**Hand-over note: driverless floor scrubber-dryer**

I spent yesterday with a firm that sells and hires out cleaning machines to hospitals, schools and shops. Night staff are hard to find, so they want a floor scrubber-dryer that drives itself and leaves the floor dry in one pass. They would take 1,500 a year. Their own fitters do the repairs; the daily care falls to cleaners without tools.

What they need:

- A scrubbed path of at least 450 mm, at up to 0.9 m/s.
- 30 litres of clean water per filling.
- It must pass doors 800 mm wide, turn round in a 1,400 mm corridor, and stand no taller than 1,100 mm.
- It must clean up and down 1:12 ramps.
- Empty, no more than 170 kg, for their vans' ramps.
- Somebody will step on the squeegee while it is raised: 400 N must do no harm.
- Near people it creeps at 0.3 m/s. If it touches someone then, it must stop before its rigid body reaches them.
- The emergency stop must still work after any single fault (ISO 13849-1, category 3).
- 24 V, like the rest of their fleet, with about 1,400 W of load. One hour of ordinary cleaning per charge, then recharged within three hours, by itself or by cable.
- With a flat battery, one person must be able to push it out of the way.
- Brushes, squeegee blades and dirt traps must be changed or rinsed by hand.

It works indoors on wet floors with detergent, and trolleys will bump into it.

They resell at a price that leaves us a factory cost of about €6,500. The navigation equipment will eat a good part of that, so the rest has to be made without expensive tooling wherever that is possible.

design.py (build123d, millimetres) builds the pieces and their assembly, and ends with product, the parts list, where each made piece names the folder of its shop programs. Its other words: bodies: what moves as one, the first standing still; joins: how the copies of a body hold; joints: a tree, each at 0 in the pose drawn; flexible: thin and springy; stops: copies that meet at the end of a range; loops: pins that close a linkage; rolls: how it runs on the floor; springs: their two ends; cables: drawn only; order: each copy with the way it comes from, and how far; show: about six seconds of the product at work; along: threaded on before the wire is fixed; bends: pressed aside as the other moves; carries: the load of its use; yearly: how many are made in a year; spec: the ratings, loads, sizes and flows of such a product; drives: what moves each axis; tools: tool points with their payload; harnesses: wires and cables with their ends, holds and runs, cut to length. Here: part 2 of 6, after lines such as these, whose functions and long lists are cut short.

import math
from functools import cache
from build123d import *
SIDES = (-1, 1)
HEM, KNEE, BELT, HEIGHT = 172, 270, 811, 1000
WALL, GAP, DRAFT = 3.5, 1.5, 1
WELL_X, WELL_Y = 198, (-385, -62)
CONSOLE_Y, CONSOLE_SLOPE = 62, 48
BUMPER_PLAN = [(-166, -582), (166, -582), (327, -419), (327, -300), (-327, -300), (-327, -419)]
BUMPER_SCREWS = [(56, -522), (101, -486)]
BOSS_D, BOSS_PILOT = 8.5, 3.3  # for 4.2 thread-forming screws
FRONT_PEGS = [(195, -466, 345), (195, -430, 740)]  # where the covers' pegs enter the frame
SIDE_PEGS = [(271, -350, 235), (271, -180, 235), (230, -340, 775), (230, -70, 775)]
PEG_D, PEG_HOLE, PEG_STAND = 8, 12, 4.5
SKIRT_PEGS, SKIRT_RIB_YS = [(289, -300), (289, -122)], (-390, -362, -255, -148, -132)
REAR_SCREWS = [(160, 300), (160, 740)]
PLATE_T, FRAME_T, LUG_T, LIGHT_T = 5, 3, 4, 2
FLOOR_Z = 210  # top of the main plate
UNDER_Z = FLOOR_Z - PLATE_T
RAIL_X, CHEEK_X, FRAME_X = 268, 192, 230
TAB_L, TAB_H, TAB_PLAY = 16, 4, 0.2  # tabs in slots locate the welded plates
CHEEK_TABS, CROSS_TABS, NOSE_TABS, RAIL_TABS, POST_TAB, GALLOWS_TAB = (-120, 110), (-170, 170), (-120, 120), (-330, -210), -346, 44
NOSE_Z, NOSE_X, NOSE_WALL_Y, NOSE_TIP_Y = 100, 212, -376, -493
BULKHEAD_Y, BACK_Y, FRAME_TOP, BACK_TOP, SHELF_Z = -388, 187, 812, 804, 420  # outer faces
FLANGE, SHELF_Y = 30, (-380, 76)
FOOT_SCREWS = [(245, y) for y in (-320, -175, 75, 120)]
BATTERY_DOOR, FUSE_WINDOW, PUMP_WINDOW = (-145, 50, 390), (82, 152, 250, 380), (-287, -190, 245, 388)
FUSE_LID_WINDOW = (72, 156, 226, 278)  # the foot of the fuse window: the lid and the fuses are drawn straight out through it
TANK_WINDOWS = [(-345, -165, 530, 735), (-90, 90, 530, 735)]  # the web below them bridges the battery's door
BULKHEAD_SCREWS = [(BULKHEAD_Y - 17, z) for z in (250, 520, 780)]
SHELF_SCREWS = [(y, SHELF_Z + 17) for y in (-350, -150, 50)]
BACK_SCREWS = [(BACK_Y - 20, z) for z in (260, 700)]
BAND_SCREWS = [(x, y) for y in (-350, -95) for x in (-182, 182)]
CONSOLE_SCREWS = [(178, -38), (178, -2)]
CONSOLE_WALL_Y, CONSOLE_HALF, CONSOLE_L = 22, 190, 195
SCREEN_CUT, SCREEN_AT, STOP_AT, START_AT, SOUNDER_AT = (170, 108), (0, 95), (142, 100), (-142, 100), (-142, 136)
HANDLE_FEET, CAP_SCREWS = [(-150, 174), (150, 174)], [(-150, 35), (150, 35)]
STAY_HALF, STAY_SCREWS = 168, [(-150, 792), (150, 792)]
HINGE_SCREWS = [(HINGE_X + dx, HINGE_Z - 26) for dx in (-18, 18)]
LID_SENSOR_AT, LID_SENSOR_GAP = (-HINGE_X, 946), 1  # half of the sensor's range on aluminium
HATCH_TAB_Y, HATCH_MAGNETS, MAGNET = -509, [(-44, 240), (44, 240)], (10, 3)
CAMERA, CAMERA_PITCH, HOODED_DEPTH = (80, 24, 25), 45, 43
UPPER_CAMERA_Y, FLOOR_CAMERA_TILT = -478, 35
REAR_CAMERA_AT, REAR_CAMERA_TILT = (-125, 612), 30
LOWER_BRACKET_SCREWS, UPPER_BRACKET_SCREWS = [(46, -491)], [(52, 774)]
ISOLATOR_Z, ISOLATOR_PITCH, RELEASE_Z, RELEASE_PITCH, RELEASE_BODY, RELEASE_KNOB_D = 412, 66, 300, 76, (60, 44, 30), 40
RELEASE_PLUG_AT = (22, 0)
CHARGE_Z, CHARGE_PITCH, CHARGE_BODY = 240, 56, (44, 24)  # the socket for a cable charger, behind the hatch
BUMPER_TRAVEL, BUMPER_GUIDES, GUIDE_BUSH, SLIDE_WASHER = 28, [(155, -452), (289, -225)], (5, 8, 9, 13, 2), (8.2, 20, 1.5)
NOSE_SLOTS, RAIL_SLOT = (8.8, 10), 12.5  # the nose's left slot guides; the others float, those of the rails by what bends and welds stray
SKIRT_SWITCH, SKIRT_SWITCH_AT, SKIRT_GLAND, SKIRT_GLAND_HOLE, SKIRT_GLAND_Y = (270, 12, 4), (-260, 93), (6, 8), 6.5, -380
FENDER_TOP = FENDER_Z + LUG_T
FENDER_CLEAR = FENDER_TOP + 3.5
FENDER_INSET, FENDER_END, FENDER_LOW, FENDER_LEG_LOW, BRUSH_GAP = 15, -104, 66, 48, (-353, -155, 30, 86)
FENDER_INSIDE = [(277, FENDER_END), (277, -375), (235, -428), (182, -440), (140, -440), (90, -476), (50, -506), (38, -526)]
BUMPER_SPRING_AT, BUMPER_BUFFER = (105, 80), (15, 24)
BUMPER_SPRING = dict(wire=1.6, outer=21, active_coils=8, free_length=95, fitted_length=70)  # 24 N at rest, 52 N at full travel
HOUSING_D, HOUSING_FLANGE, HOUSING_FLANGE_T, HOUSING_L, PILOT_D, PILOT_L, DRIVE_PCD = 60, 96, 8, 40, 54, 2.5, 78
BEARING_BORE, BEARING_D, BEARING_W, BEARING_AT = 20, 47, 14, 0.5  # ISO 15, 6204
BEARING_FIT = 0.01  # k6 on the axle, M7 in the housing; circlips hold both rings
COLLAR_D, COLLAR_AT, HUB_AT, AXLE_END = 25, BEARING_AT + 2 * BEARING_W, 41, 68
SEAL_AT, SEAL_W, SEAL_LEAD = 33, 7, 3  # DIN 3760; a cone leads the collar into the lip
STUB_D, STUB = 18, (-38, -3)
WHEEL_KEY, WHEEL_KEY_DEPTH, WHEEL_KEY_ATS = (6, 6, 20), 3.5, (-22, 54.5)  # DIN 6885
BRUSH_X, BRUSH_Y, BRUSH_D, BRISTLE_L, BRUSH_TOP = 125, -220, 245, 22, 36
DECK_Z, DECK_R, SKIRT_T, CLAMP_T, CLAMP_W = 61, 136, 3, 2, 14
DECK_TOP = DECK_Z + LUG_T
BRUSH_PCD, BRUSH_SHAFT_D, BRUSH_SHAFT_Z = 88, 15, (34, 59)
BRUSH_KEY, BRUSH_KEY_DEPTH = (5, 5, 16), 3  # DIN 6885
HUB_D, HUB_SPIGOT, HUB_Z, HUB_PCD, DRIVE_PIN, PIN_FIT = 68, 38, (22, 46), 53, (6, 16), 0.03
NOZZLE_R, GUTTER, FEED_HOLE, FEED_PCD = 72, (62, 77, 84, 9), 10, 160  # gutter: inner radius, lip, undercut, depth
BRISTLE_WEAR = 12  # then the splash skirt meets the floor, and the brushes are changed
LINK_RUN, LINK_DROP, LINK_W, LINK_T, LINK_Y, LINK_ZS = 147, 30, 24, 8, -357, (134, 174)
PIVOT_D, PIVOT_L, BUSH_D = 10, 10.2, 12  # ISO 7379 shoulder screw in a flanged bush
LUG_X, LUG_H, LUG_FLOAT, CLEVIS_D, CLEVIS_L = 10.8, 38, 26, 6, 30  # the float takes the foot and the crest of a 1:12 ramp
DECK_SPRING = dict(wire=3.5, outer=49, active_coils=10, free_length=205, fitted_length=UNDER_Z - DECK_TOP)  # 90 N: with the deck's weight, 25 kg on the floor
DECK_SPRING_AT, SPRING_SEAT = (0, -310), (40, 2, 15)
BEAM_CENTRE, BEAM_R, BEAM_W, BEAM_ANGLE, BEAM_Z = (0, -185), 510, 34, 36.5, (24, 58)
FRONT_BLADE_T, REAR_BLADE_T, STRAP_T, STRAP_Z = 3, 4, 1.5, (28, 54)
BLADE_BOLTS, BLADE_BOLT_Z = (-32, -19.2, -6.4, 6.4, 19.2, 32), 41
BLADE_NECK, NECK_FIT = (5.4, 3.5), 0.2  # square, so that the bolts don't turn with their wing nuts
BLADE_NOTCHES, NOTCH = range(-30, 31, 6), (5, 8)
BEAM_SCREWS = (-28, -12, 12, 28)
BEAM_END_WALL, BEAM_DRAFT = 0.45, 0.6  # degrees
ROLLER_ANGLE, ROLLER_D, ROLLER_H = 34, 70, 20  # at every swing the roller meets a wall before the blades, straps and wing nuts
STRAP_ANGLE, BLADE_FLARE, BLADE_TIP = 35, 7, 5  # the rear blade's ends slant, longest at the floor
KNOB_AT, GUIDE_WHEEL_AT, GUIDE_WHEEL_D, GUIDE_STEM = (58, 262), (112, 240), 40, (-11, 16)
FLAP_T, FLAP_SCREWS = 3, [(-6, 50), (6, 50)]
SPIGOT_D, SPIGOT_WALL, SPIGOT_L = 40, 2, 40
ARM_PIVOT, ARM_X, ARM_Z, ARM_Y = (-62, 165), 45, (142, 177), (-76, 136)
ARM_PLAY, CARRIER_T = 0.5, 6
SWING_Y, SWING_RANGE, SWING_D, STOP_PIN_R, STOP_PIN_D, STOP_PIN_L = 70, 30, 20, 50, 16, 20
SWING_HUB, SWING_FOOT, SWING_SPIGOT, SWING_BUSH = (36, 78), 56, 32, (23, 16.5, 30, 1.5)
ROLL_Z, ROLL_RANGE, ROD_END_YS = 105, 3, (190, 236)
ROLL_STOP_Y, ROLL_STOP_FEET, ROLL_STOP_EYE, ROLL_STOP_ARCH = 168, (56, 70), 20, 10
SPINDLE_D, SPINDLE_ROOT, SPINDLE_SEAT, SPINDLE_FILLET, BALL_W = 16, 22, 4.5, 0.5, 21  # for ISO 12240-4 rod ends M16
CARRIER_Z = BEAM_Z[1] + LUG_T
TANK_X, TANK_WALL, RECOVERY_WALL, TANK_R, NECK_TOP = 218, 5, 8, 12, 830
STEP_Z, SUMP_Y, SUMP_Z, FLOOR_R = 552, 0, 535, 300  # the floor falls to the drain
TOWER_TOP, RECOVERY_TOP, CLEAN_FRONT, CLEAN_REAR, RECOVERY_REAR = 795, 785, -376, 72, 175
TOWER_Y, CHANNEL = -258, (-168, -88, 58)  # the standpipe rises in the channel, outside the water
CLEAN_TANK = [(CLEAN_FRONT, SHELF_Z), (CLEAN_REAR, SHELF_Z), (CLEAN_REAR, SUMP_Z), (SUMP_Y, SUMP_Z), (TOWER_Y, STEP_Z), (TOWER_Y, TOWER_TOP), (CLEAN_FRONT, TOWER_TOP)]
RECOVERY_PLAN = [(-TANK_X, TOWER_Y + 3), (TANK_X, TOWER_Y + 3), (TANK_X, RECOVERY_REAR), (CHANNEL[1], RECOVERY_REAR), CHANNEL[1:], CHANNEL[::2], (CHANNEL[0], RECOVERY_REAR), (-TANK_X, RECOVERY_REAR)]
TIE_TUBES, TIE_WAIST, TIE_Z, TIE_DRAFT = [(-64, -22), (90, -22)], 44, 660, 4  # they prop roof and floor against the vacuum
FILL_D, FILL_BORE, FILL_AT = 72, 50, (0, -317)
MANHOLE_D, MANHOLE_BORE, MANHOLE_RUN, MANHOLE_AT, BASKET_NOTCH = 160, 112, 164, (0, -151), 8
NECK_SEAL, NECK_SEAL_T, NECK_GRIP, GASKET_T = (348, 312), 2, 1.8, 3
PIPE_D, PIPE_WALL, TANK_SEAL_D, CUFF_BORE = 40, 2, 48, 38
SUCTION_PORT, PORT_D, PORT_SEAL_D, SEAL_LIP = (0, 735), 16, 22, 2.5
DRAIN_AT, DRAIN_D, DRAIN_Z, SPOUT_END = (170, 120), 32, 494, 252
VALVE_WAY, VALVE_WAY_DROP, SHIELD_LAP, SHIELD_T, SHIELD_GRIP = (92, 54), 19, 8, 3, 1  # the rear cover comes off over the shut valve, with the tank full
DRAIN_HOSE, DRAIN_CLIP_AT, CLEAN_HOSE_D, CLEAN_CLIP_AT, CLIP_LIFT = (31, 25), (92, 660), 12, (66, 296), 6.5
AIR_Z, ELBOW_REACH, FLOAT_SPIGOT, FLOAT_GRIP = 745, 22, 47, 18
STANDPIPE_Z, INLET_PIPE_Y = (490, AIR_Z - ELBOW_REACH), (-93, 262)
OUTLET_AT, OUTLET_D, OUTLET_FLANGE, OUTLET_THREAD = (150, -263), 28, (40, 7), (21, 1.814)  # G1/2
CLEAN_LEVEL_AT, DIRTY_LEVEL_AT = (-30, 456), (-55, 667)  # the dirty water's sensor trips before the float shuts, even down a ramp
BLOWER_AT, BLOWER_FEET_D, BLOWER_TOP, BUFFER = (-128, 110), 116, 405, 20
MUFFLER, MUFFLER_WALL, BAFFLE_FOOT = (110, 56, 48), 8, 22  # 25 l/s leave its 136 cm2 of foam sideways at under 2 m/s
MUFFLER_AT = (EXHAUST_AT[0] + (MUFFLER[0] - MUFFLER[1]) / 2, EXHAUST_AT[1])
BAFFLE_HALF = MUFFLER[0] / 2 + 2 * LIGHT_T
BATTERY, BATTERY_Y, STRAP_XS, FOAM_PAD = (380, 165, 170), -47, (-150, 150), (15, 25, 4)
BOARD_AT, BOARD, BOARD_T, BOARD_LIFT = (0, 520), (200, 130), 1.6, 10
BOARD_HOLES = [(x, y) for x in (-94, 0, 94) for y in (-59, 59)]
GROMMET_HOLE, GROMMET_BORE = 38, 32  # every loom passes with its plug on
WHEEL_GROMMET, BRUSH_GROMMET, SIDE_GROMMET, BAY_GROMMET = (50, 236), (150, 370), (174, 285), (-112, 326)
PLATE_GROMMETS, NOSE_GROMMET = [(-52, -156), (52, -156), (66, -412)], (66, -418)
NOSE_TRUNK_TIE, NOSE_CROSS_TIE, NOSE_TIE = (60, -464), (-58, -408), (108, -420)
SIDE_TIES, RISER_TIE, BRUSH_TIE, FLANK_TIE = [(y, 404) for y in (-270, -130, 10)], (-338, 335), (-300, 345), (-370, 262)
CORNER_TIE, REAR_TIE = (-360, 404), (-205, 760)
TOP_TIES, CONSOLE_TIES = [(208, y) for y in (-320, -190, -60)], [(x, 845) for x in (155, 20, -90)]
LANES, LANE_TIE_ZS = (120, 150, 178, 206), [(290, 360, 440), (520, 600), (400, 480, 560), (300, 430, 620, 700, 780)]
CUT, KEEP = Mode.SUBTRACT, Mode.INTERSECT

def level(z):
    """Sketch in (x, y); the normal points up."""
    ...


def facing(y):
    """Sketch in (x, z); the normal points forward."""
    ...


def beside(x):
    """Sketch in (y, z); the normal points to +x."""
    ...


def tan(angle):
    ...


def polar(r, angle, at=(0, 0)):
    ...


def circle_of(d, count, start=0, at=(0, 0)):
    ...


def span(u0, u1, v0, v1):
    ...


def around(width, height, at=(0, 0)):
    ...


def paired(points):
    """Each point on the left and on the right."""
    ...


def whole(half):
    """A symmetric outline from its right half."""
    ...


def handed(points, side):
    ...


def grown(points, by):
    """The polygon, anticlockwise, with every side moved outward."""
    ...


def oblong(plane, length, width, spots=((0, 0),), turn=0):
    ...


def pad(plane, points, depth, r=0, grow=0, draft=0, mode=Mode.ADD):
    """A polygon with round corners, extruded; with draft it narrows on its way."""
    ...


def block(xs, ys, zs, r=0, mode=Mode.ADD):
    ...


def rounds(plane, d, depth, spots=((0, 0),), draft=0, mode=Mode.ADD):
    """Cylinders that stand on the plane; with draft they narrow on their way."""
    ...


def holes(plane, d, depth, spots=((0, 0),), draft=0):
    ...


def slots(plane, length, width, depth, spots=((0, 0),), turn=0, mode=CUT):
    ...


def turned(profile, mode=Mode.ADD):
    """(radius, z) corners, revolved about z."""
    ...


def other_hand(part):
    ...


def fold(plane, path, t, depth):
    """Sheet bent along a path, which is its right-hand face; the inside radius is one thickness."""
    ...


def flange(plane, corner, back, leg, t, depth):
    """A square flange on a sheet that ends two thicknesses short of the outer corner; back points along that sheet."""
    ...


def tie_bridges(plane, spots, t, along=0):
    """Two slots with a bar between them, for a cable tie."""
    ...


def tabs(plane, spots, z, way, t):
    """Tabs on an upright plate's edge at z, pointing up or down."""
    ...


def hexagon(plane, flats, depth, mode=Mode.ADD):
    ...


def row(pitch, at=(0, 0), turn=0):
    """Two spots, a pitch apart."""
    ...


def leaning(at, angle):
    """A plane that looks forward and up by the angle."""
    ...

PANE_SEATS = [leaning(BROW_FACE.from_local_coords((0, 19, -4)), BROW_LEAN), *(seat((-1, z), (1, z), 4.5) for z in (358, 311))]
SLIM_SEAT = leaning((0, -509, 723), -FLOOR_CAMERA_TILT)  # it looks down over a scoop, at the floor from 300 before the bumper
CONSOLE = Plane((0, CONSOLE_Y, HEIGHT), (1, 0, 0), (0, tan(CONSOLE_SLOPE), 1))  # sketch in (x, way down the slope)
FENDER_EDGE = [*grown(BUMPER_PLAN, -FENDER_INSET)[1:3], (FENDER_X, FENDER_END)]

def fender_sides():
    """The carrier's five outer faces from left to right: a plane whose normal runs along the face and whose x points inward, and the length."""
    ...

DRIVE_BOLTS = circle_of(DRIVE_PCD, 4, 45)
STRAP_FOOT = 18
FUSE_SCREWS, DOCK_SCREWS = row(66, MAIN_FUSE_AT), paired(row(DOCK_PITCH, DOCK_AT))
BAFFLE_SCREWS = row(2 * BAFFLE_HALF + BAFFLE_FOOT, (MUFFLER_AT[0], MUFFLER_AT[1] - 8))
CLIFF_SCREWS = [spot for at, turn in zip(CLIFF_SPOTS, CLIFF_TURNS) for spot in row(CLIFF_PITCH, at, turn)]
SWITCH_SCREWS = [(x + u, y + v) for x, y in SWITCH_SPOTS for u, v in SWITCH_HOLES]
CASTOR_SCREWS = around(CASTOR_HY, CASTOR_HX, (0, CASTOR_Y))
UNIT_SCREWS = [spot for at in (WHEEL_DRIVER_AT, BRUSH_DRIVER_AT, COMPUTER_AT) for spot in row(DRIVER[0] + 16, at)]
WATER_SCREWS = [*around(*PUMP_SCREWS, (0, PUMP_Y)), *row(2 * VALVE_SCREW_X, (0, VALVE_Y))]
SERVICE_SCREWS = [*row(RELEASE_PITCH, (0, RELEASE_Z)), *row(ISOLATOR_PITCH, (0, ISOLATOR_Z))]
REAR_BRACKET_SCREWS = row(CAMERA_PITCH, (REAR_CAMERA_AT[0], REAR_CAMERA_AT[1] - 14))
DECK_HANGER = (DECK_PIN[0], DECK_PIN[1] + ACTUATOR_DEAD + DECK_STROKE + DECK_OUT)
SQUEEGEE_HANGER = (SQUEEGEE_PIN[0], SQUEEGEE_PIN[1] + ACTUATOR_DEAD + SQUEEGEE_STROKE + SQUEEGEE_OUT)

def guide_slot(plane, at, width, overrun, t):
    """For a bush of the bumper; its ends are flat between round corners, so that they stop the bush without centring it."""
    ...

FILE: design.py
def make_nose():
    top, t, wall = level(NOSE_Z + PLATE_T), -PLATE_T, facing(NOSE_WALL_Y)
    front, rear = NOSE_TIP_Y + 2 * PLATE_T, NOSE_WALL_Y - 2 * PLATE_T
    with BuildPart() as nose:
        pad(top, whole([(180, front), (NOSE_X, -455), (NOSE_X, rear)]), t)
        flange(beside(-NOSE_X), (NOSE_WALL_Y, NOSE_Z), (-1, 0), (0, UNDER_Z - NOSE_Z), PLATE_T, 2 * NOSE_X)
        pad(wall, span(-RAIL_X, RAIL_X, FENDER_CLEAR, UNDER_Z), PLATE_T)
        tabs(wall, NOSE_TABS, UNDER_Z, 1, PLATE_T)
        for x, _ in paired([BUMPER_SPRING_AT]):
            flange(beside(x - 22), (NOSE_TIP_Y, NOSE_Z + PLATE_T), (1, 0), (0, -40), PLATE_T, 44)
        holes(facing(NOSE_TIP_Y), 4, t, paired([BUMPER_SPRING_AT]))
        for at, width in zip(paired(BUMPER_GUIDES[:1]), NOSE_SLOTS):
            guide_slot(top, at, width, 0.05, t)
        holes(top, 9, t, CASTOR_SCREWS)
        holes(top, 3, t, SWITCH_SCREWS)
        holes(top, GROMMET_HOLE, t, [NOSE_GROMMET])
        tie_bridges(top, [NOSE_TRUNK_TIE], t, 90)
        tie_bridges(top, [NOSE_CROSS_TIE, *paired([NOSE_TIE])], t)
    return nose.part


def make_bumper_carrier():
    top, t = level(FENDER_TOP), -LUG_T
    _, front, corner, *_ = grown(BUMPER_PLAN, -FENDER_INSET - 2 * LUG_T)
    with BuildPart() as carrier:
        pad(top, whole([front, corner, (corner[0], FENDER_END), *FENDER_INSIDE]), t)
        for (side, length), low in zip(fender_sides(), (FENDER_LEG_LOW, *[FENDER_LOW] * 3, FENDER_LEG_LOW)):
            flange(side.offset(2 * LUG_T), (0, FENDER_TOP), (1, 0), (0, low - FENDER_TOP), LUG_T, length - 4 * LUG_T)
        pad(beside(-350), span(*BRUSH_GAP), 700, 10, mode=CUT)  # a hand reaches the brush through this
        holes(facing(FENDER_EDGE[0][1]), 4, t, paired([BUMPER_SPRING_AT]))
        holes(top, 4, t, [*CLIFF_SCREWS, *paired(BUMPER_SCREWS)])
        holes(top, 5, t, paired(BUMPER_GUIDES))
        holes(top, PEG_HOLE, t, paired(SKIRT_PEGS))
        holes(beside(-350), SKIRT_GLAND_HOLE, 700, [(SKIRT_GLAND_Y, SKIRT_SWITCH_AT[1])])
    return carrier.part


@cache
def make_right_rail():
    web, front, low = beside(RAIL_X), NOSE_WALL_Y - PLATE_T, NOSE_Z + PLATE_T + FRAME_T
    start, end = BUMPER_GUIDES[1][1] - 19, BUMPER_GUIDES[1][1] + BUMPER_TRAVEL + 19
    with BuildPart() as rail:
        pad(web, [(front, FENDER_CLEAR), (-320, FENDER_CLEAR), (start, low), (end, low), (-108, 150), (-70, 196), (-70, FLOOR_Z), (BATTERY_DOOR[0], FLOOR_Z), (-163, 248), (front, 248)], FRAME_T)
        flange(facing(end), (RAIL_X, low - 2 * FRAME_T), (0, 1), (33, 0), FRAME_T, end - start)
        guide_slot(level(low - FRAME_T), BUMPER_GUIDES[1], RAIL_SLOT, 3, -FRAME_T)
        for y in RAIL_TABS:
            pad(web, span(y - TAB_L / 2, y + TAB_L / 2, UNDER_Z, FLOOR_Z), FRAME_T, grow=TAB_PLAY / 2, mode=CUT)
        holes(web, PEG_HOLE, FRAME_T, [p[1:] for p in SIDE_PEGS[:2]])
        holes(web, 20, FRAME_T, [(LINK_Y, z) for z in LINK_ZS])  # the link pivots go in through these
    return rail.part


def make_left_rail():
    return other_hand(make_right_rail())


def make_link_post():
    with BuildPart() as post:
        pad(Plane.YZ, [(NOSE_WALL_Y, UNDER_Z), (NOSE_WALL_Y, 119), (LINK_Y + 16, 119), (LINK_Y + 40, UNDER_Z)], PLATE_T, 3)
        tabs(Plane.YZ, [POST_TAB], UNDER_Z, 1, PLATE_T)
        holes(Plane.YZ, 8, PLATE_T, [(LINK_Y, z) for z in LINK_ZS])
    return post.part


def make_arm_hanger():
    y, z = ARM_PIVOT
    with BuildPart() as hanger:
        pad(Plane.YZ, [(y - 30, UNDER_Z), (y - 13, z - 12), (y + 13, z - 12), (y + 30, UNDER_Z)], PLATE_T, 3)
        tabs(Plane.YZ, [y], UNDER_Z, 1, PLATE_T)
        holes(Plane.YZ, 8, PLATE_T, [ARM_PIVOT])
    return hanger.part


def gallows(pin, way):
    """A post beside an actuator, with a beak that holds its upper pin."""
    y, z = pin
    with BuildPart() as post:
        pad(Plane.YZ, [(y + way * u, v) for u, v in ((28, FLOOR_Z), (60, FLOOR_Z), (56, z - 4), (38, z + 13), (-11, z + 11), (-11, z - 10), (28, z - 10))], LUG_T, 3)
        tabs(Plane.YZ, [y + way * GALLOWS_TAB], FLOOR_Z, -1, LUG_T)
        holes(Plane.YZ, CLEVIS_D + 0.3, LUG_T, [pin])
    return post.part


def make_deck_gallows():
    return gallows(DECK_HANGER, -1)


def make_squeegee_gallows():
    return gallows(SQUEEGEE_HANGER, 1)


# Bolted upper frame
EAR_SLOPE = [(BULKHEAD_Y - 28, FRONT_PEGS[0][2] + 90), (FRONT_PEGS[0][1] + 2 * FRAME_T, FRONT_PEGS[0][2] + 22)]  # the power harness goes round this edge


@cache
def make_right_frame():
    web, t, bend = beside(FRAME_X), -FRAME_T, 2 * FRAME_T
    (_, y0, z0), (_, y1, z1) = FRONT_PEGS
    fore, aft, lintel = BATTERY_DOOR  # the battery slides out sideways through this
    edge, low, high = EAR_SLOPE[0][0], FLOOR_Z + bend, FRAME_TOP - bend
    with BuildPart() as frame:
        pad(web, [(edge, low), (178, low), (178, 720), (60, high), (edge, high), (y1 + bend, z1 + 22), (y1 + bend, z1 - 22), (edge, z1 - 60),
                  *EAR_SLOPE, (y0 + bend, z0 - 22), (edge, z0 - 70)], t)
        pad(web, span(fore, aft, FLOOR_Z - 20, lintel), t, 18, mode=CUT)
        for start, end in ((-335, fore - 10), (aft + 10, 135)):
            flange(facing(end), (FRAME_X + t, FLOOR_Z), (0, 1), (34, 0), FRAME_T, end - start)
        flange(facing(20), (FRAME_X, FRAME_TOP), (0, -1), (-64, 0), FRAME_T, 390)
        for x, y, z in FRONT_PEGS:
            flange(level(z - 15), (FRAME_X, y), (0, 1), (x - FRAME_X - 13, 0), FRAME_T, 30)
            holes(facing(y), PEG_HOLE, t, [(x, z)])
        for window in (*TANK_WINDOWS, FUSE_WINDOW, PUMP_WINDOW):
            pad(web, span(*window), t, 20, mode=CUT)
        pad(web, span(*FUSE_LID_WINDOW), t, 8, mode=CUT)
        holes(web, 5.5, t, [*BULKHEAD_SCREWS, *BACK_SCREWS, *SHELF_SCREWS, CLEAN_CLIP_AT])
        holes(web, PEG_HOLE, t, [p[1:] for p in SIDE_PEGS[2:]])
        holes(level(FLOOR_Z), 5.8, FRAME_T, FOOT_SCREWS)
        holes(level(FRAME_TOP), 5.5, t, [*BAND_SCREWS[1::2], *CONSOLE_SCREWS])
        tie_bridges(web, [*SIDE_TIES, CORNER_TIE, BRUSH_TIE, FLANK_TIE], t)
        tie_bridges(web, [RISER_TIE], t, 90)
        tie_bridges(level(FRAME_TOP), TOP_TIES, t, 90)
    return frame.part


def make_left_frame():
    return other_hand(make_right_frame())


BAY_X = FRAME_X - FRAME_T  # between the side frames
FLAT_X = BAY_X - 2 * FRAME_T
BULKHEAD_GROMMETS = [*paired([WHEEL_GROMMET, BRUSH_GROMMET, SIDE_GROMMET]), BAY_GROMMET]
BOARD_SPOTS = [(BOARD_AT[0] + x, BOARD_AT[1] + y) for x, y in BOARD_HOLES]


def make_bulkhead():
    face, t, low, high = facing(BULKHEAD_Y), -FRAME_T, FLOOR_Z + 2, 800
    with BuildPart() as wall:
        pad(face, span(-FLAT_X, FLAT_X, low, high), t)
        for s in SIDES:
            flange(level(low), (s * BAY_X, BULKHEAD_Y + FRAME_T), (-s, 0), (0, -FLANGE), FRAME_T, high - low)
        holes(beside(-BAY_X), 5.5, 2 * BAY_X, BULKHEAD_SCREWS)
        holes(face, GROMMET_HOLE, t, BULKHEAD_GROMMETS)
        holes(face, 5.5, t, [*UNIT_SCREWS, *paired(UPPER_BRACKET_SCREWS)])
        holes(face, 3, t, BOARD_SPOTS)
        tie_bridges(face, paired([(x, z) for x, zs in zip(LANES, LANE_TIE_ZS) for z in zs]), t, 90)
    return wall.part


def make_shelf():
    with BuildPart() as shelf:
        pad(level(SHELF_Z), span(-FLAT_X, FLAT_X, SHELF_Y[0] + 2 * FRAME_T, SHELF_Y[1] - 2 * FRAME_T), -FRAME_T)
        for s in SIDES:
            flange(facing(SHELF_Y[0] + 12), (s * BAY_X, SHELF_Z - FRAME_T), (-s, 0), (0, FLANGE), FRAME_T, SHELF_Y[0] - SHELF_Y[1] + 24)
            flange(beside(-180), (SHELF_Y[s > 0], SHELF_Z), (-s, 0), (0, -22), FRAME_T, 360)
        holes(beside(-BAY_X), 5.5, 2 * BAY_X, SHELF_SCREWS)
        holes(level(SHELF_Z), 4, -FRAME_T, WATER_SCREWS)
        holes(level(SHELF_Z), OUTLET_FLANGE[0] + 6, -FRAME_T, [OUTLET_AT])
    return shelf.part


def make_rear_frame():
    face, low, high = facing(BACK_Y), 238, BACK_TOP
    with BuildPart() as wall:
        pad(face, span(-FLAT_X, FLAT_X, low, high), FRAME_T)
        for s in SIDES:
            flange(level(low), (s * BAY_X, BACK_Y), (-s, 0), (0, -FLANGE), FRAME_T, high - low)
        holes(beside(-BAY_X), 5.5, 2 * BAY_X, BACK_SCREWS)
        for window in (span(-195, 195, 455, 560), span(-80, -36, 520, 715)):
            pad(face, window, FRAME_T, 15, mode=CUT)
        holes(face, 52, FRAME_T, [SUCTION_PORT, (0, ISOLATOR_Z)])
        holes(face, 16, FRAME_T, [(RELEASE_PLUG_AT[0], RELEASE_Z)])
        tie_bridges(face, [REAR_TIE], FRAME_T, 90)
        holes(face, 5.5, FRAME_T, [*paired(REAR_SCREWS), *SERVICE_SCREWS, *FUSE_SCREWS, *REAR_BRACKET_SCREWS, *STAY_SCREWS])
    return wall.part


def make_handle_stay():
    """It leads a push on the handle into the rear frame."""
    slope, back = CONSOLE.offset(-WALL - FRAME_T), BACK_Y - FRAME_T
    _, y, z = slope.origin
    with BuildPart() as stay:
        path = [(back, STAY_SCREWS[0][1] - 20), (back, z - (back - y) * tan(CONSOLE_SLOPE)), polar(HANDLE_FEET[0][1] - 14, -CONSOLE_SLOPE, (y, z))]
        fold(beside(-STAY_HALF), path, FRAME_T, 2 * STAY_HALF)
        holes(facing(back), 5.8, FRAME_T, STAY_SCREWS)
        holes(slope, 6.6, -FRAME_T, HANDLE_FEET)
    return stay.part


def make_console_bracket():
    slope, top = CONSOLE.offset(-WALL), HEIGHT - WALL - 3
    _, y, z = slope.origin
    with BuildPart() as bracket:
        path = [(-52, FRAME_TOP + FRAME_T), (CONSOLE_WALL_Y, FRAME_TOP + FRAME_T), (CONSOLE_WALL_Y, top), (y + (z - top) / tan(CONSOLE_SLOPE), top), polar(CONSOLE_L, -CONSOLE_SLOPE, (y, z))]
        fold(beside(-CONSOLE_HALF), path[::-1], FRAME_T, 2 * CONSOLE_HALF)
        holes(level(FRAME_TOP), 5.5, FRAME_T, paired(CONSOLE_SCREWS))
        holes(facing(CONSOLE_WALL_Y), 5.5, -FRAME_T, paired(HINGE_SCREWS))
        holes(facing(CONSOLE_WALL_Y), 8.4, -FRAME_T, [LID_SENSOR_AT])
        tie_bridges(facing(CONSOLE_WALL_Y), CONSOLE_TIES, -FRAME_T)
        pad(slope, around(*SCREEN_CUT, SCREEN_AT), -FRAME_T, 3, 3, mode=CUT)
        holes(slope, 50, -FRAME_T, [STOP_AT])
        slots(slope, SOUNDER_AT[1] - START_AT[1] + 42, 42, -FRAME_T, [(START_AT[0], (START_AT[1] + SOUNDER_AT[1]) / 2)], 90)
        holes(slope, 7, -FRAME_T, HANDLE_FEET)
        holes(slope, 5.5, -FRAME_T, CAP_SCREWS)
    return bracket.part


FLOOR_CAMERA_SEAT = SLIM_SEAT.offset(-WALL - 1 - HOODED_DEPTH)
REAR_CAMERA_SEAT = Plane((REAR_CAMERA_AT[0], *polar(28, 90 - REAR_CAMERA_TILT, (BACK_Y, REAR_CAMERA_AT[1]))), (-1, 0, 0), (0, 1, -tan(REAR_CAMERA_TILT))).offset(LIGHT_T)
CHARGE_SEAT = leaning((0, HATCH_TAB_Y, CHARGE_Z), 0)
CAMERA_SEATS = [leaning((0, y, round(pane.origin.Z)), 0) for pane, y in zip(PANE_SEATS, (UPPER_CAMERA_Y, HATCH_TAB_Y, HATCH_TAB_Y))]


def make_lower_camera_bracket():
    with BuildPart() as bracket:
        fold(beside(-55), [(HATCH_TAB_Y, 376), (HATCH_TAB_Y, FLOOR_Z), (HATCH_TAB_Y + 28, FLOOR_Z)], LIGHT_T, 110)
        holes(level(FLOOR_Z), 5.5, LIGHT_T, paired(LOWER_BRACKET_SCREWS))
        pad(CHARGE_SEAT, around(*CHARGE_BODY), -LIGHT_T, 2, 0.2, mode=CUT)
        holes(CHARGE_SEAT, 4.5, -LIGHT_T, row(CHARGE_PITCH))
        for back in CAMERA_SEATS[1:]:
            holes(back, 3.4, -LIGHT_T, row(CAMERA_PITCH))
    return bracket.part


def make_upper_camera_bracket():
    _, y, z = FLOOR_CAMERA_SEAT.origin
    knee, root, top = (UPPER_CAMERA_Y, z + (y - UPPER_CAMERA_Y) / tan(FLOOR_CAMERA_TILT)), BULKHEAD_Y, 804
    with BuildPart() as bracket:
        fold(beside(-40), [(root, 766), (root, top), (UPPER_CAMERA_Y, top), knee, polar(28, FLOOR_CAMERA_TILT - 90, knee)], LIGHT_T, 80)
        pad(facing(root), span(-60, 60, 766, 784), LIGHT_T, 3)
        holes(facing(root), 5.5, LIGHT_T, paired(UPPER_BRACKET_SCREWS))
        for back in (CAMERA_SEATS[0], FLOOR_CAMERA_SEAT):
            holes(back, 3.4, -LIGHT_T, row(CAMERA_PITCH))
    return bracket.part


def make_rear_camera_bracket():
    x, z = REAR_CAMERA_AT
    with BuildPart() as bracket:
        fold(beside(x - 32), [polar(42, 90 - REAR_CAMERA_TILT, (BACK_Y, z)), (BACK_Y, z), (BACK_Y, z - 24)], LIGHT_T, 64)
        holes(facing(BACK_Y), 5.5, -LIGHT_T, REAR_BRACKET_SCREWS)
        holes(REAR_CAMERA_SEAT, 3.4, -LIGHT_T, row(CAMERA_PITCH))
    return bracket.part


STRAP_LIP_Z = BATTERY[2] + FOAM_PAD[2]


def make_battery_strap():
    with BuildPart() as strap:
        fold(facing(15), [(-25, STRAP_LIP_Z), (0, STRAP_LIP_Z), (0, 0), (STRAP_FOOT + 9, 0)], LIGHT_T, 30)
        slots(Plane.XY, 8.5, 5.5, LIGHT_T, [(STRAP_FOOT, 0)])  # set against the case
    return strap.part


def make_exhaust_baffle():
    """It holds the muffler against the main plate, and its floor keeps the blower's jet off the wet track."""
    (x, y), low, foot = MUFFLER_AT, UNDER_Z - MUFFLER[2] - LIGHT_T, UNDER_Z - LIGHT_T
    half = [(BAFFLE_HALF, low), (BAFFLE_HALF, foot), (BAFFLE_HALF + BAFFLE_FOOT, foot)]
    with BuildPart() as baffle:
        fold(facing(y + MUFFLER[1] / 2), [(x + u, z) for u, z in (*handed(half, -1)[::-1], *half)], LIGHT_T, MUFFLER[1])
        holes(level(foot), 5.8, LIGHT_T, BAFFLE_SCREWS)
    return baffle.part


# Wheel bearings
def make_bearing_housing():
    bore, flange_r, barrel = (BEARING_D - BEARING_FIT) / 2, HOUSING_FLANGE / 2, HOUSING_D / 2
    with BuildPart() as housing:
        turned([(bore - 3, -PILOT_L), (PILOT_D / 2 - 0.5, -PILOT_L), (PILOT_D / 2, 0.5 - PILOT_L), (PILOT_D / 2, 0), (flange_r, 0), (flange_r, HOUSING_FLANGE_T), (barrel, HOUSING_FLANGE_T),
                (barrel, HOUSING_L - 1), (barrel - 1, HOUSING_L), (bore + 0.8, HOUSING_L), (bore, HOUSING_L - 0.8), (bore, BEARING_AT), (bore - 3, BEARING_AT)])
        holes(level(COLLAR_AT), 49.5, 1.85)  # DIN 472 groove
        holes(Plane.XY, 9, HOUSING_FLANGE_T, DRIVE_BOLTS)
    return housing.part


def keyway(key, floor, at):
    """A sunk keyway on the +x side of a shaft."""
    slots(beside(floor), key[2], key[0], key[1], [(0, at)], 90)


def make_axle():
    seat_r, hub, stub, collar = (BEARING_BORE + BEARING_FIT) / 2, BEARING_BORE / 2 - 0.01, STUB_D / 2 - 0.01, COLLAR_D / 2
    with BuildPart() as axle:
        turned([(0, STUB[0]), (stub - 1, STUB[0]), (stub, STUB[0] + 1), (stub, STUB[1]), (seat_r - 0.5, STUB[1]), (seat_r, STUB[1] + 0.5), (seat_r, COLLAR_AT), (collar - 1, COLLAR_AT),
                (collar, COLLAR_AT + SEAL_LEAD), (collar, HUB_AT - 1), (collar - 0.5, HUB_AT), (hub, HUB_AT), (hub, AXLE_END - 1), (hub - 1, AXLE_END), (0, AXLE_END)])
        turned(span(9.5, collar, BEARING_AT - 1.3, BEARING_AT), CUT)  # DIN 471 groove
        for d, at in zip((STUB_D, BEARING_BORE), WHEEL_KEY_ATS):
            keyway(WHEEL_KEY, d / 2 - WHEEL_KEY_DEPTH, at)
        tapped_end(AXLE_END, -1)
    return axle.part


def tapped_end(z, way):
    """M8, 16 deep, in a shaft's end."""
    holes(level(z), 8, 16 * way)
    holes(level(z), 6.8, 20 * way)


# Brush deck
BRUSH_SPOTS = paired([(BRUSH_X, BRUSH_Y)])
NOZZLE_SPOTS = paired([(BRUSH_X, BRUSH_Y - NOZZLE_R)])
BRUSH_BOLTS = [spot for at in BRUSH_SPOTS for spot in circle_of(BRUSH_PCD, 4, 45, at)]
CLAMP_R = DECK_R - CLAMP_W / 2
CLAMP_HOLES = [(40, -CLAMP_R), *(polar(CLAMP_R, a, (BRUSH_X, 0)) for a in (-65, 0, 65)), (40, CLAMP_R)]
SKIRT_SCREWS = paired([(x, BRUSH_Y + y) for x, y in CLAMP_HOLES])
LINK_L = math.hypot(LINK_RUN, LINK_DROP)
DECK_PIVOTS = [(LINK_Y + LINK_RUN, z - LINK_DROP) for z in LINK_ZS]


def deck_outline(z, r):
    return oblong(level(z), 2 * (BRUSH_X + r), 2 * r, [(0, BRUSH_Y)])

def make_deck_plate():
    under = level(DECK_Z)
    with BuildPart() as deck:
        extrude(deck_outline(DECK_Z, DECK_R), amount=LUG_T)
        holes(under, 40.3, LUG_T, BRUSH_SPOTS)
        holes(under, 6.6, LUG_T, BRUSH_BOLTS)
        holes(under, 10.5, LUG_T, NOZZLE_SPOTS)
        holes(under, 4, LUG_T, SKIRT_SCREWS)
    return deck.part


def coil(spring):
    return tube(spring["outer"], spring["wire"], spring["fitted_length"])


def make_deck_spring():
    return coil(DECK_SPRING)


def make_lower_spring_seat():
    return tube(*SPRING_SEAT)


def make_upper_spring_seat():
    return tube(*SPRING_SEAT)


def make_deck_upright():
    y, z = DECK_PIVOTS[1]
    with BuildPart() as upright:
        pad(Plane.YZ, [(y - 55, DECK_TOP), (y + 40, DECK_TOP), (y + 13, z + 13), (y - 13, z + 13)], LUG_T, 3)
        holes(Plane.YZ, 8, LUG_T, DECK_PIVOTS)
    return upright.part


def make_clevis_lug():
    with BuildPart() as lug:
        pad(Plane.YZ, whole([(15, 0), (11, LUG_H + 9)]), LUG_T, 2)
        slots(Plane.YZ, CLEVIS_D + 0.3 + LUG_FLOAT, CLEVIS_D + 0.3, LUG_T, [(0, LUG_H - LUG_FLOAT / 2)], 90)  # the tool rides over bumps in this slot
    return lug.part


def make_link():
    with BuildPart() as link:
        slots(Plane.XY, LINK_L + LINK_W, LINK_W, LINK_T, [(LINK_L / 2, 0)], mode=Mode.ADD)
        holes(Plane.XY, BUSH_D, LINK_T, [(0, 0), (LINK_L, 0)])
    return link.part


def make_splash_skirt():
    with BuildPart() as skirt:
        loft([deck_outline(BRISTLE_WEAR, DECK_R + SKIRT_T + 1), deck_outline(DECK_TOP + SKIRT_T, DECK_R + SKIRT_T)], ruled=True)
        loft([deck_outline(BRISTLE_WEAR, DECK_R + 1), deck_outline(DECK_TOP, DECK_R)], ruled=True, mode=CUT)
        extrude(deck_outline(DECK_TOP, DECK_R - CLAMP_W), amount=SKIRT_T, mode=CUT)
        holes(level(DECK_TOP), 4.5, SKIRT_T, SKIRT_SCREWS)
    return skirt.part


def make_skirt_clamp():
    with BuildPart() as clamp:
        for r, mode in ((DECK_R, Mode.ADD), (DECK_R - CLAMP_W, CUT)):
            slots(Plane.XY, 2 * (BRUSH_X + r), 2 * r, CLAMP_T, mode=mode)
        split(bisect_by=beside(1))
        holes(Plane.XY, 4.5, CLAMP_T, CLAMP_HOLES)
    return clamp.part


PIN_SPOTS, MAGNET_SPOTS = circle_of(HUB_PCD, 3, 0), circle_of(HUB_PCD, 3, 60)
HUB_SEAT_Z = BRUSH_SHAFT_Z[0] - 0.5


def make_brush_hub():
    (low, high), top, bore = HUB_Z, BRUSH_SHAFT_Z[1], BRUSH_SHAFT_D / 2
    with BuildPart() as hub:
        turned([(10, low), (HUB_SPIGOT / 2 - 3, low), (HUB_SPIGOT / 2, low + 3), (HUB_SPIGOT / 2, BRUSH_TOP), (HUB_D / 2, BRUSH_TOP), (HUB_D / 2, high), (15, high), (15, top),
                (bore + 0.5, top), (bore, top - 0.5), (bore, HUB_SEAT_Z), (10, HUB_SEAT_Z)])
        block((0, bore + 2.3), (-BRUSH_KEY[0] / 2, BRUSH_KEY[0] / 2), (low, top), mode=CUT)  # DIN 6885 keyway
        holes(level(BRUSH_TOP), DRIVE_PIN[0] - PIN_FIT, high - BRUSH_TOP, PIN_SPOTS)
        holes(level(BRUSH_TOP), MAGNET[0] + 0.1, MAGNET[1], MAGNET_SPOTS)
    return hub.part


# Squeegee
BEAM_MID, BEAM_IN = BEAM_R - BEAM_W / 2, BEAM_R - BEAM_W


def on_beam(angle, r=BEAM_MID):
    return polar(r, 90 - angle, BEAM_CENTRE)


def across_beam(angle, r, z):
    """A plane on the beam's arc that looks outward."""
    return Plane((*on_beam(angle, r), z), (*polar(1, 180 - angle), 0), (*polar(1, 90 - angle), 0))


def bow(z, inner, outer, start, end, r=0, grow=0):
    """A stretch of the beam's arc in plan."""
    more = math.degrees(grow / BEAM_MID)
    angles = (start - more, (start + end) / 2, end + more)
    with BuildSketch(level(z)) as sketch:
        with BuildLine():
            front = ThreePointArc(*(on_beam(a, inner - grow) for a in angles))
            rear = ThreePointArc(*(on_beam(a, outer + grow) for a in reversed(angles)))
            Line(front @ 1, rear @ 0)
            Line(rear @ 1, front @ 0)
        make_face()
        if r:
            fillet(sketch.vertices(), r)
    return sketch.sketch


def blade_bolt_holes():
    for angle in BLADE_BOLTS:
        holes(across_beam(angle, BEAM_IN - 10, BLADE_BOLT_Z), 5.5, BEAM_W + 20)


@cache
def beam_moulding():
    low, top = BEAM_Z
    lean = (top - low) * tan(BEAM_DRAFT)
    with BuildPart() as beam:
        loft([bow(top, BEAM_IN, BEAM_R, -BEAM_ANGLE, BEAM_ANGLE), bow(low, BEAM_IN, BEAM_R, -BEAM_ANGLE, BEAM_ANGLE, 0, -lean)], ruled=True)
        for s in SIDES:
            for a, b in ((3.2, 9), (9.35, 16), (16.35, 24), (24.35, 31), (31.35, BEAM_ANGLE - BEAM_END_WALL)):  # cored between ribs
                cell = (BEAM_IN + WALL, BEAM_R - WALL, *sorted((s * a, s * b)), 2)
                loft([bow(top, *cell), bow(low + WALL, *cell, -lean)], ruled=True, mode=CUT)
        port = (BEAM_IN + WALL, BEAM_R - WALL, -2.8, 2.8, 2)
        loft([bow(top, *port), bow(low, *port, -lean)], ruled=True, mode=CUT)
        rounds(level(top), BOSS_D, low + 1 - top, [on_beam(a) for a in BEAM_SCREWS], draft=-0.6)
        holes(level(top), BOSS_PILOT, low + WALL - top, [on_beam(a) for a in BEAM_SCREWS], draft=0.5)
    return beam.part


BEAM_ENDS = [Plane((*on_beam(s * BEAM_ANGLE), 0), (*polar(s, 90 - s * BEAM_ANGLE), 0), (*polar(s, -s * BEAM_ANGLE), 0)) for s in SIDES]


def make_squeegee_beam():
    with BuildPart() as beam:
        add(beam_moulding())
        blade_bolt_holes()
        for end in BEAM_ENDS:
            holes(end, 4.5, -6, FLAP_SCREWS)
    return beam.part


FLAP = around(BEAM_W - 0.1, BEAM_Z[1], (0, BEAM_Z[1] / 2))


def make_end_flap():
    """It closes the suction channel between the blades' tips, and gives on a tile's lip"""
    with BuildPart() as flap:
        pad(Plane.XY, FLAP, FLAP_T, 1)
        holes(Plane.XY, 4.5, FLAP_T, FLAP_SCREWS)
    return flap.part


BLADES = {  # inner radius, thickness, half angle, heights
    "front blade": (BEAM_IN - FRONT_BLADE_T, FRONT_BLADE_T, BEAM_ANGLE, (0, BEAM_Z[1])),
    "rear blade": (BEAM_R, REAR_BLADE_T, BEAM_ANGLE + 0.35, (0, BEAM_Z[1])),
    "front strap": (BEAM_IN - FRONT_BLADE_T - STRAP_T, STRAP_T, STRAP_ANGLE, STRAP_Z),
    "rear strap": (BEAM_R + REAR_BLADE_T, STRAP_T, STRAP_ANGLE, STRAP_Z),
}


def curved_strip(inner, t, angle, heights, notches=()):
    with BuildPart() as strip:
        extrude(bow(heights[0], inner, inner + t, -angle, angle), amount=heights[1] - heights[0], dir=(0, 0, 1))
        blade_bolt_holes()
        if inner < BEAM_IN:  # the front strap and blade take the bolts' square necks
            for at in BLADE_BOLTS:
                pad(across_beam(at, inner - 1, BLADE_BOLT_Z), around(BLADE_NECK[0] + NECK_FIT, BLADE_NECK[0] + NECK_FIT), t + 2, mode=CUT)
        for at in notches:  # water runs in through these
            pad(across_beam(at, inner - 1, 0), around(NOTCH[0], 2 * NOTCH[1]), t + 2, mode=CUT)
    return strip.part


def make_front_blade():
    return curved_strip(*BLADES["front blade"], BLADE_NOTCHES)


def make_rear_blade():
    inner, t, angle, (low, high) = BLADES["rear blade"]
    with BuildPart() as blade:
        add(curved_strip(*BLADES["rear blade"]))
        for s in SIDES:
            pad(across_beam(s * angle, inner - 1, 0), handed([(0, low + BLADE_TIP), (BLADE_FLARE, high), (-1, high), (-1, low + BLADE_TIP)], s), t + 2, mode=CUT)
    return blade.part


def make_front_strap():
    return curved_strip(*BLADES["front strap"])


def make_rear_strap():
    return curved_strip(*BLADES["rear strap"])


ROLLER_SPOTS = paired([on_beam(ROLLER_ANGLE)])
ROD_END_SPOTS = [(0, y) for y in ROD_END_YS]


def make_squeegee_plate():
    under = level(BEAM_Z[1])
    with BuildPart() as plate:
        extrude(bow(BEAM_Z[1], BEAM_IN - 5, BEAM_R + 6, -BEAM_ANGLE, BEAM_ANGLE, 12), amount=LUG_T, dir=(0, 0, 1))
        pad(under, whole([(142, 224), (165, 275), (60, 300)]), LUG_T, 6)  # apron for the knobs and guide wheels
        slots(under, 60, 38, LUG_T, [(0, ROD_END_YS[1] - 11)], 90)  # clears the rear rod end's nut
        slots(under, 34, 25, LUG_T, [on_beam(0)])
        holes(under, 4.5, LUG_T, [on_beam(a) for a in BEAM_SCREWS])
        holes(under, 8.2, LUG_T, [*ROLLER_SPOTS, *paired([KNOB_AT, GUIDE_WHEEL_AT])])
    return plate.part


def tube(d, wall, length):
    with BuildPart() as pipe:
        rounds(Plane.XY, d, length)
        holes(Plane.XY, d - 2 * wall, length)
    return pipe.part


def make_spigot():
    return tube(SPIGOT_D, SPIGOT_WALL, SPIGOT_L)


def make_carrier():
    under, (x, y) = level(CARRIER_Z), KNOB_AT
    with BuildPart() as carrier:
        pad(under, whole([(x + 22, ROLL_STOP_Y - 14), (x + 22, y + 14)]), CARRIER_T, 8)
        holes(under, SPINDLE_D + 0.5, CARRIER_T, ROD_END_SPOTS)
        slots(under, 48.5, 8.5, CARRIER_T, paired([(x, y + 20)]), 90)  # open, so that the squeegee breaks away
    return carrier.part


SWING_TOP = SWING_FOOT + SWING_HUB[1]
POST_Z = (SWING_FOOT - SWING_BUSH[3], ARM_Z[0] + LUG_T + 4)


def make_swing_hub():
    (d, top), spigot, seat_r, bore, deep = SWING_HUB, SWING_SPIGOT / 2, SWING_BUSH[0] / 2, SWING_D / 2 + 0.5, SWING_BUSH[1]
    end = [(bore, deep), (seat_r, deep), (seat_r, 0.5), (seat_r + 0.5, 0)]
    with BuildPart() as hub:
        turned([*end, (d / 2 - 0.5, 0), (d / 2, 0.5), (d / 2, top - CARRIER_T), (spigot, top - CARRIER_T), (spigot, top - 0.5), (spigot - 0.5, top), *((r, top - z) for r, z in reversed(end))])
        holes(facing(d / 2), SPINDLE_ROOT, SPINDLE_SEAT, [(0, ROLL_Z - SWING_FOOT)])  # the spindle's full root is welded into this seat
    return hub.part


SPINDLE_Y = SWING_Y + SWING_HUB[0] / 2
SPINDLE_STEPS = (-SPINDLE_SEAT, ROD_END_YS[0] - BALL_W / 2 - SPINDLE_Y, ROD_END_YS[1] + BALL_W / 2 + 0.3 - SPINDLE_Y)


def make_roll_spindle():
    """The carrier hangs from it on two rod ends: so it rolls with the floor, and their nuts set the blades' pitch"""
    r, root, (start, shoulder, end) = SPINDLE_D / 2 - 0.02, SPINDLE_ROOT / 2 - 0.05, SPINDLE_STEPS
    with BuildPart() as spindle:
        turned([(0, start), (root - 0.5, start), (root, start + 0.5), (root, shoulder), (r, shoulder), (r, end - 0.5), (r - 0.5, end), (0, end)])
        fillet(spindle.edges().filter_by(GeomType.CIRCLE).sort_by_distance((0, 0, shoulder))[0], SPINDLE_FILLET)
        tapped_end(end, -1)
    return spindle.part


def make_roll_stop():
    """At each end of the roll the carrier lies flat against one of its feet, close to the front rod end"""
    face, top, (inner, outer) = facing(ROLL_STOP_Y), CARRIER_Z + CARRIER_T, ROLL_STOP_FEET
    sole = [(x, top + x * tan(ROLL_RANGE)) for x in ROLL_STOP_FEET]
    with BuildPart() as stop:
        pad(face, whole([(inner - ROLL_STOP_ARCH, top + ROLL_STOP_ARCH), *sole, (outer, ROLL_Z - ROLL_STOP_EYE), (ROLL_STOP_EYE / 2, ROLL_Z + ROLL_STOP_EYE)]), CARRIER_T, 3)
        holes(face, SPINDLE_ROOT + 0.3, CARRIER_T, [(0, ROLL_Z)])
    return stop.part


def make_quadrant():
    with BuildPart() as quadrant:
        pad(Plane.XY, whole([(25, -26), (50, 50), (26, 72)]), CARRIER_T, 8)
        holes(Plane.XY, SWING_SPIGOT + 0.3, CARRIER_T)
        with BuildSketch():
            SlotArc(Edge.make_circle(STOP_PIN_R, Plane.XY, 90 - SWING_RANGE + 0.8, 90 + SWING_RANGE - 0.8), STOP_PIN_D + 1.5)
        extrude(amount=CARRIER_T, dir=(0, 0, 1), mode=CUT)
    return quadrant.part


def make_swing_post():
    r, (low, high) = SWING_D / 2, POST_Z
    with BuildPart() as post:
        turned([(0, low), (r - 1, low), (r, low + 1), (r, high - 1), (r - 1, high), (0, high)])  # drawn bar, h9
        tapped_end(low, 1)
    return post.part


def make_post_collar():
    return make_washer(SWING_D + 0.3, 62, CARRIER_T)


def make_stop_pin():
    with BuildPart() as pin:
        rounds(Plane.XY, STOP_PIN_D, STOP_PIN_L)
    return pin.part


def make_lift_arm():
    low, high = ARM_Z
    with BuildPart() as arm:
        fold(facing(ARM_Y[1]), [(-ARM_X, high), (-ARM_X, low), (ARM_X, low), (ARM_X, high)], LUG_T, ARM_Y[1] - ARM_Y[0])
        pad(beside(-ARM_X), [(40, high), (104, high - 13), (ARM_Y[1], high - 13), (ARM_Y[1], high)], 2 * ARM_X, mode=CUT)  # the clevis screw goes in over the walls
        holes(beside(-ARM_X), BUSH_D, 2 * ARM_X, [ARM_PIVOT])
        holes(level(low), SWING_D + 0.3, LUG_T, [(0, SWING_Y)])
        holes(level(low), STOP_PIN_D + 0.3, LUG_T, [(0, SWING_Y + STOP_PIN_R)])
    return arm.part


def make_bumper_spring():
    return coil(BUMPER_SPRING)


# Tanks
def tank_section(plane, profile, inset, r):
    corners = grown(profile, -inset)
    with BuildSketch(plane) as section:
        Polygon(*corners, align=None)
        for a, b, c in zip([corners[-1], *corners], corners, [*corners[1:], corners[0]]):
            turn = (Vector(b) - Vector(a)).normalized().cross((Vector(c) - Vector(b)).normalized()).Z
            fillet(section.vertices().sort_by_distance((*b, 0))[0], (r if abs(turn) > 0.5 else FLOOR_R) - math.copysign(inset, turn))
    return section.sketch


def tank_neck(form, mouth, wall, inset):
    """A neck from its outline on the roof, rounded at its root and its top."""
    roof_z = mouth.face().center().Z
    extrude(mouth, amount=NECK_TOP - inset - roof_z, dir=(0, 0, 1))
    for z, r in ((roof_z, 6 + inset), (NECK_TOP - inset, wall + 2 - inset)):
        fillet([e for e in form.edges() if abs(e.center().Z - z) < 0.1 and mouth.distance_to((e @ 0.5) - Vector(0, 0, z - roof_z)) < 0.1], r)


def manhole(z, width, at=(0, 0)):
    return oblong(level(z), width + MANHOLE_RUN, width, [at])


@cache
def clean_form(inset):
    half = TANK_X - inset
    with BuildPart() as form:
        extrude(tank_section(beside(-half), CLEAN_TANK, inset, TANK_R + 4), amount=2 * half, dir=(1, 0, 0))
        fillet([e for e in form.edges() if abs(e.center().X) > half - 0.1], TANK_R - inset)
        tank_neck(form, oblong(level(TOWER_TOP - inset), 0, FILL_D - 2 * inset, [FILL_AT]), TANK_WALL, inset)
    return form.part


@cache
def recovery_form(inset):
    fall = (STEP_Z - SUMP_Z) / (SUMP_Y - TOWER_Y)
    side = [(SUMP_Y - 400, SUMP_Z + 400 * fall), (SUMP_Y, SUMP_Z), (300, SUMP_Z), (300, RECOVERY_TOP), (SUMP_Y - 400, RECOVERY_TOP)]
    with BuildPart() as form:
        extrude(tank_section(level(SHELF_Z), RECOVERY_PLAN, inset, TANK_R + 1), amount=NECK_TOP - SHELF_Z, dir=(0, 0, 1))
        for way in SIDES:
            holes(level(TIE_Z), TIE_WAIST + 2 * inset, way * 140, TIE_TUBES, draft=-TIE_DRAFT)
        slab = extrude(tank_section(beside(-300), side, inset, TANK_R), amount=600, dir=(1, 0, 0), mode=KEEP)
        fillet([e for e in form.edges() if slab.shell().distance_to(e @ 0.5) < 0.01], TANK_R - inset)
        tank_neck(form, manhole(RECOVERY_TOP - inset, MANHOLE_D - 2 * inset, MANHOLE_AT), RECOVERY_WALL, inset)
    return form.part


def make_clean_tank():
    with BuildPart() as tank:
        add(clean_form(0))
        add(clean_form(TANK_WALL), mode=CUT)
        holes(level(NECK_TOP), FILL_BORE, -TANK_WALL - 1, [FILL_AT])
        holes(facing(CLEAN_REAR), PORT_SEAL_D, TANK_WALL + 1, [CLEAN_LEVEL_AT])
        holes(level(SHELF_Z), OUTLET_D, TANK_WALL + 1, [OUTLET_AT])
    return tank.part


NOTCH_R = MANHOLE_BORE / 2 - 1
AIR_PORT, FLOAT_AT = (BLOWER_AT[0], AIR_Z), (BLOWER_AT[0], MANHOLE_AT[1])
AIR_PIPE_Y = (FLOAT_AT[1] + FLOAT_SPIGOT, BLOWER_AT[1] - ELBOW_REACH)
RECOVERY_PORTS = [(TANK_SEAL_D, RECOVERY_REAR, SUCTION_PORT), (TANK_SEAL_D, CHANNEL[2], AIR_PORT), (PORT_SEAL_D, RECOVERY_REAR, DIRTY_LEVEL_AT)]


def make_recovery_tank():
    through = RECOVERY_WALL + 1
    with BuildPart() as tank:
        add(recovery_form(0))
        add(recovery_form(RECOVERY_WALL), mode=CUT)
        extrude(manhole(NECK_TOP, MANHOLE_BORE, MANHOLE_AT), amount=through, dir=(0, 0, -1), mode=CUT)
        holes(level(NECK_TOP), BASKET_NOTCH, -through, [polar(NOTCH_R, -90, MANHOLE_AT)])  # holds the basket's mouth before the inlet pipe
        holes(level(SUMP_Z), DRAIN_D, through, [DRAIN_AT])
        for d, y, at in RECOVERY_PORTS:
            holes(facing(y), d, through, [at])
    return tank.part


def make_air_pipe():
    return tube(PIPE_D, PIPE_WALL, AIR_PIPE_Y[1] - AIR_PIPE_Y[0])


def make_standpipe():
    return tube(PIPE_D, PIPE_WALL, STANDPIPE_Z[1] - STANDPIPE_Z[0])


def make_inlet_pipe():
    return tube(PIPE_D, PIPE_WALL, INLET_PIPE_Y[1] - INLET_PIPE_Y[0])


def dished_plug(rim, bore, depth, wall=2.5):
    """A cap that sinks into its neck, with a rib across the dish to lift it by."""
    lean = depth * tan(1.5)
    with BuildPart() as plug:
        turned([(0, -depth), (bore / 2 - lean, -depth), (bore / 2, 0), (rim / 2, 0), (rim / 2, wall), (bore / 2 - wall, wall), (bore / 2 - wall - lean, wall - depth), (0, wall - depth)])
        pad(level(wall - depth), around(bore - wall - 1, 2.2), depth - wall, draft=DRAFT)
    return plug.part


def make_fill_cap():
    r = FILL_BORE / 2
    with BuildPart() as cap:
        add(dished_plug(FILL_D - 6, FILL_BORE + 0.8, 12))
        turned([(r - 1, -10), (r, -10), (r + 0.7, -7), (r + 0.7, -6.5), (r, -5.2), (r - 1, -5.2)])  # this bead catches under the neck's rim
        holes(level(-12), 2, 2.5, [(0, 10)])  # breather
    return cap.part


def make_tank_cover():
    bore, depth, wall = MANHOLE_BORE - 8, 18, 3
    lean = 2 * depth * tan(1.5)
    with BuildPart() as cover:
        extrude(manhole(0, MANHOLE_D - 14), amount=wall)
        loft([manhole(-depth, bore - lean), manhole(0, bore)], ruled=True)
        loft([manhole(wall - depth, bore - 2 * wall - lean), manhole(wall, bore - 2 * wall)], ruled=True, mode=CUT)
        for spot in [(0, 0), *row(MANHOLE_RUN - 20)]:  # ribs, to stiffen it and to lift it by
            pad(level(wall - depth), around(2.2, bore - wall - 1, spot), depth - wall, draft=DRAFT)
    return cover.part


GASKET_WIDTHS = (MANHOLE_BORE + 12, MANHOLE_D - 20)


def make_cover_gasket():
    """Closed-cell foam, drawn free: the blower's vacuum pulls the cover down on it by a third."""
    with BuildPart() as gasket:
        extrude(manhole(0, GASKET_WIDTHS[1]), amount=GASKET_T)
        extrude(manhole(0, GASKET_WIDTHS[0]), amount=GASKET_T, mode=CUT)
    return gasket.part


NECK_SEAL_Y = WELL_Y[1] - 1 - NECK_SEAL[1] / 2
NECK_SEAL_HOLES = [(d - NECK_GRIP, (x, y - NECK_SEAL_Y)) for d, (x, y) in ((FILL_D, FILL_AT), (MANHOLE_D, MANHOLE_AT))]


def make_neck_seal():
    """It grips both necks, and keeps spilt water in the band's well."""
    with BuildPart() as seal:
        pad(Plane.XY, around(*NECK_SEAL), NECK_SEAL_T, 20)
        for (d, at), run in zip(NECK_SEAL_HOLES, (0, MANHOLE_RUN)):
            slots(Plane.XY, d + run, d, NECK_SEAL_T, [at])
    return seal.part


SHIELD, SHIELD_R = [size + 2 * SHIELD_LAP for size in VALVE_WAY], 30


def make_drain_shield():
    """It stays on the spout, and closes the valve's way through the rear cover from inside."""
    with BuildPart() as shield:
        pad(Plane.XY, around(*SHIELD), SHIELD_T, SHIELD_R)
        holes(Plane.XY, DRAIN_D - SHIELD_GRIP, SHIELD_T, [(VALVE_WAY_DROP, 0)])
    return shield.part


# Standard parts
SCREW_HEADS = {3: (5.5, 5.7, 2.5, 2), 4: (7, 7.6, 3, 2.5), 5: (8.5, 9.5, 4, 3), 6: (10, 10.5, 5, 4), 8: (13, 14, 6, 5)}  # cap, button, and their keys


def make_cap_screw(d, length):  # ISO 4762
    with BuildPart() as screw:
        rounds(Plane.XY, SCREW_HEADS[d][0], d)
        rounds(Plane.XY, d, -length)
        hexagon(level(d), SCREW_HEADS[d][2], -0.55 * d, CUT)
    return screw.part


def make_button_screw(d, length):  # ISO 7380
    with BuildPart() as screw:
        rounds(Plane.XY, SCREW_HEADS[d][1], 0.55 * d)
        fillet(screw.edges().sort_by(Axis.Z)[-1], 0.45 * d)
        rounds(Plane.XY, d, -length)
        hexagon(level(0.55 * d), SCREW_HEADS[d][3], -0.35 * d, CUT)
    return screw.part


def make_coach_bolt(d, length):  # DIN 603
    width, depth = BLADE_NECK
    with BuildPart() as bolt:
        can(Plane.XY, 13, 3, 2)
        rounds(Plane.XY, d, -length)
        pad(Plane.XY, around(width, width), -depth)
    return bolt.part


def make_tapping_screw(length):
    with BuildPart() as screw:
        turned([(0, -length), (0.4, -length), (2.1, 3.4 - length), (2.1, 0), (4, 0), (4, 2), (2.6, 3.5), (0, 3.5)])
        for turn in (0, 90):
            slots(level(3.5), 4.4, 1, -2, turn=turn)
    return screw.part


def make_shoulder_screw(d, length):  # ISO 7379
    thread, reach, head_d, head_h, key = {6: (5, 9.5, 10, 4.5, 3), 10: (8, 13, 16, 7, 5)}[d]
    with BuildPart() as screw:
        rounds(Plane.XY, thread, -reach)
        rounds(Plane.XY, d - 0.02, length)
        rounds(level(length), head_d, head_h)
        hexagon(level(length + head_h), key, -0.6 * head_h, CUT)
    return screw.part


def make_nut(d, flats, height, crown=0):  # ISO 4032; with a crown, ISO 10511
    with BuildPart() as nut:
        hexagon(Plane.XY, flats, height)
        rounds(Plane.XY, 0.9 * flats, height + crown)
        holes(Plane.XY, d, height + crown)
    return nut.part


def make_washer(bore, d, t):
    return tube(d, (d - bore) / 2, t)


def make_flanged_bush(bore, d, length, flange_d, flange_t=1):
    with BuildPart() as bush:
        turned([(bore / 2, flange_t - length), (d / 2 - 0.3, flange_t - length), (d / 2, flange_t - length + 0.3), (d / 2, 0), (flange_d / 2, 0), (flange_d / 2, flange_t),
                (bore / 2 + 0.5, flange_t), (bore / 2, flange_t - 0.5)])
    return bush.part
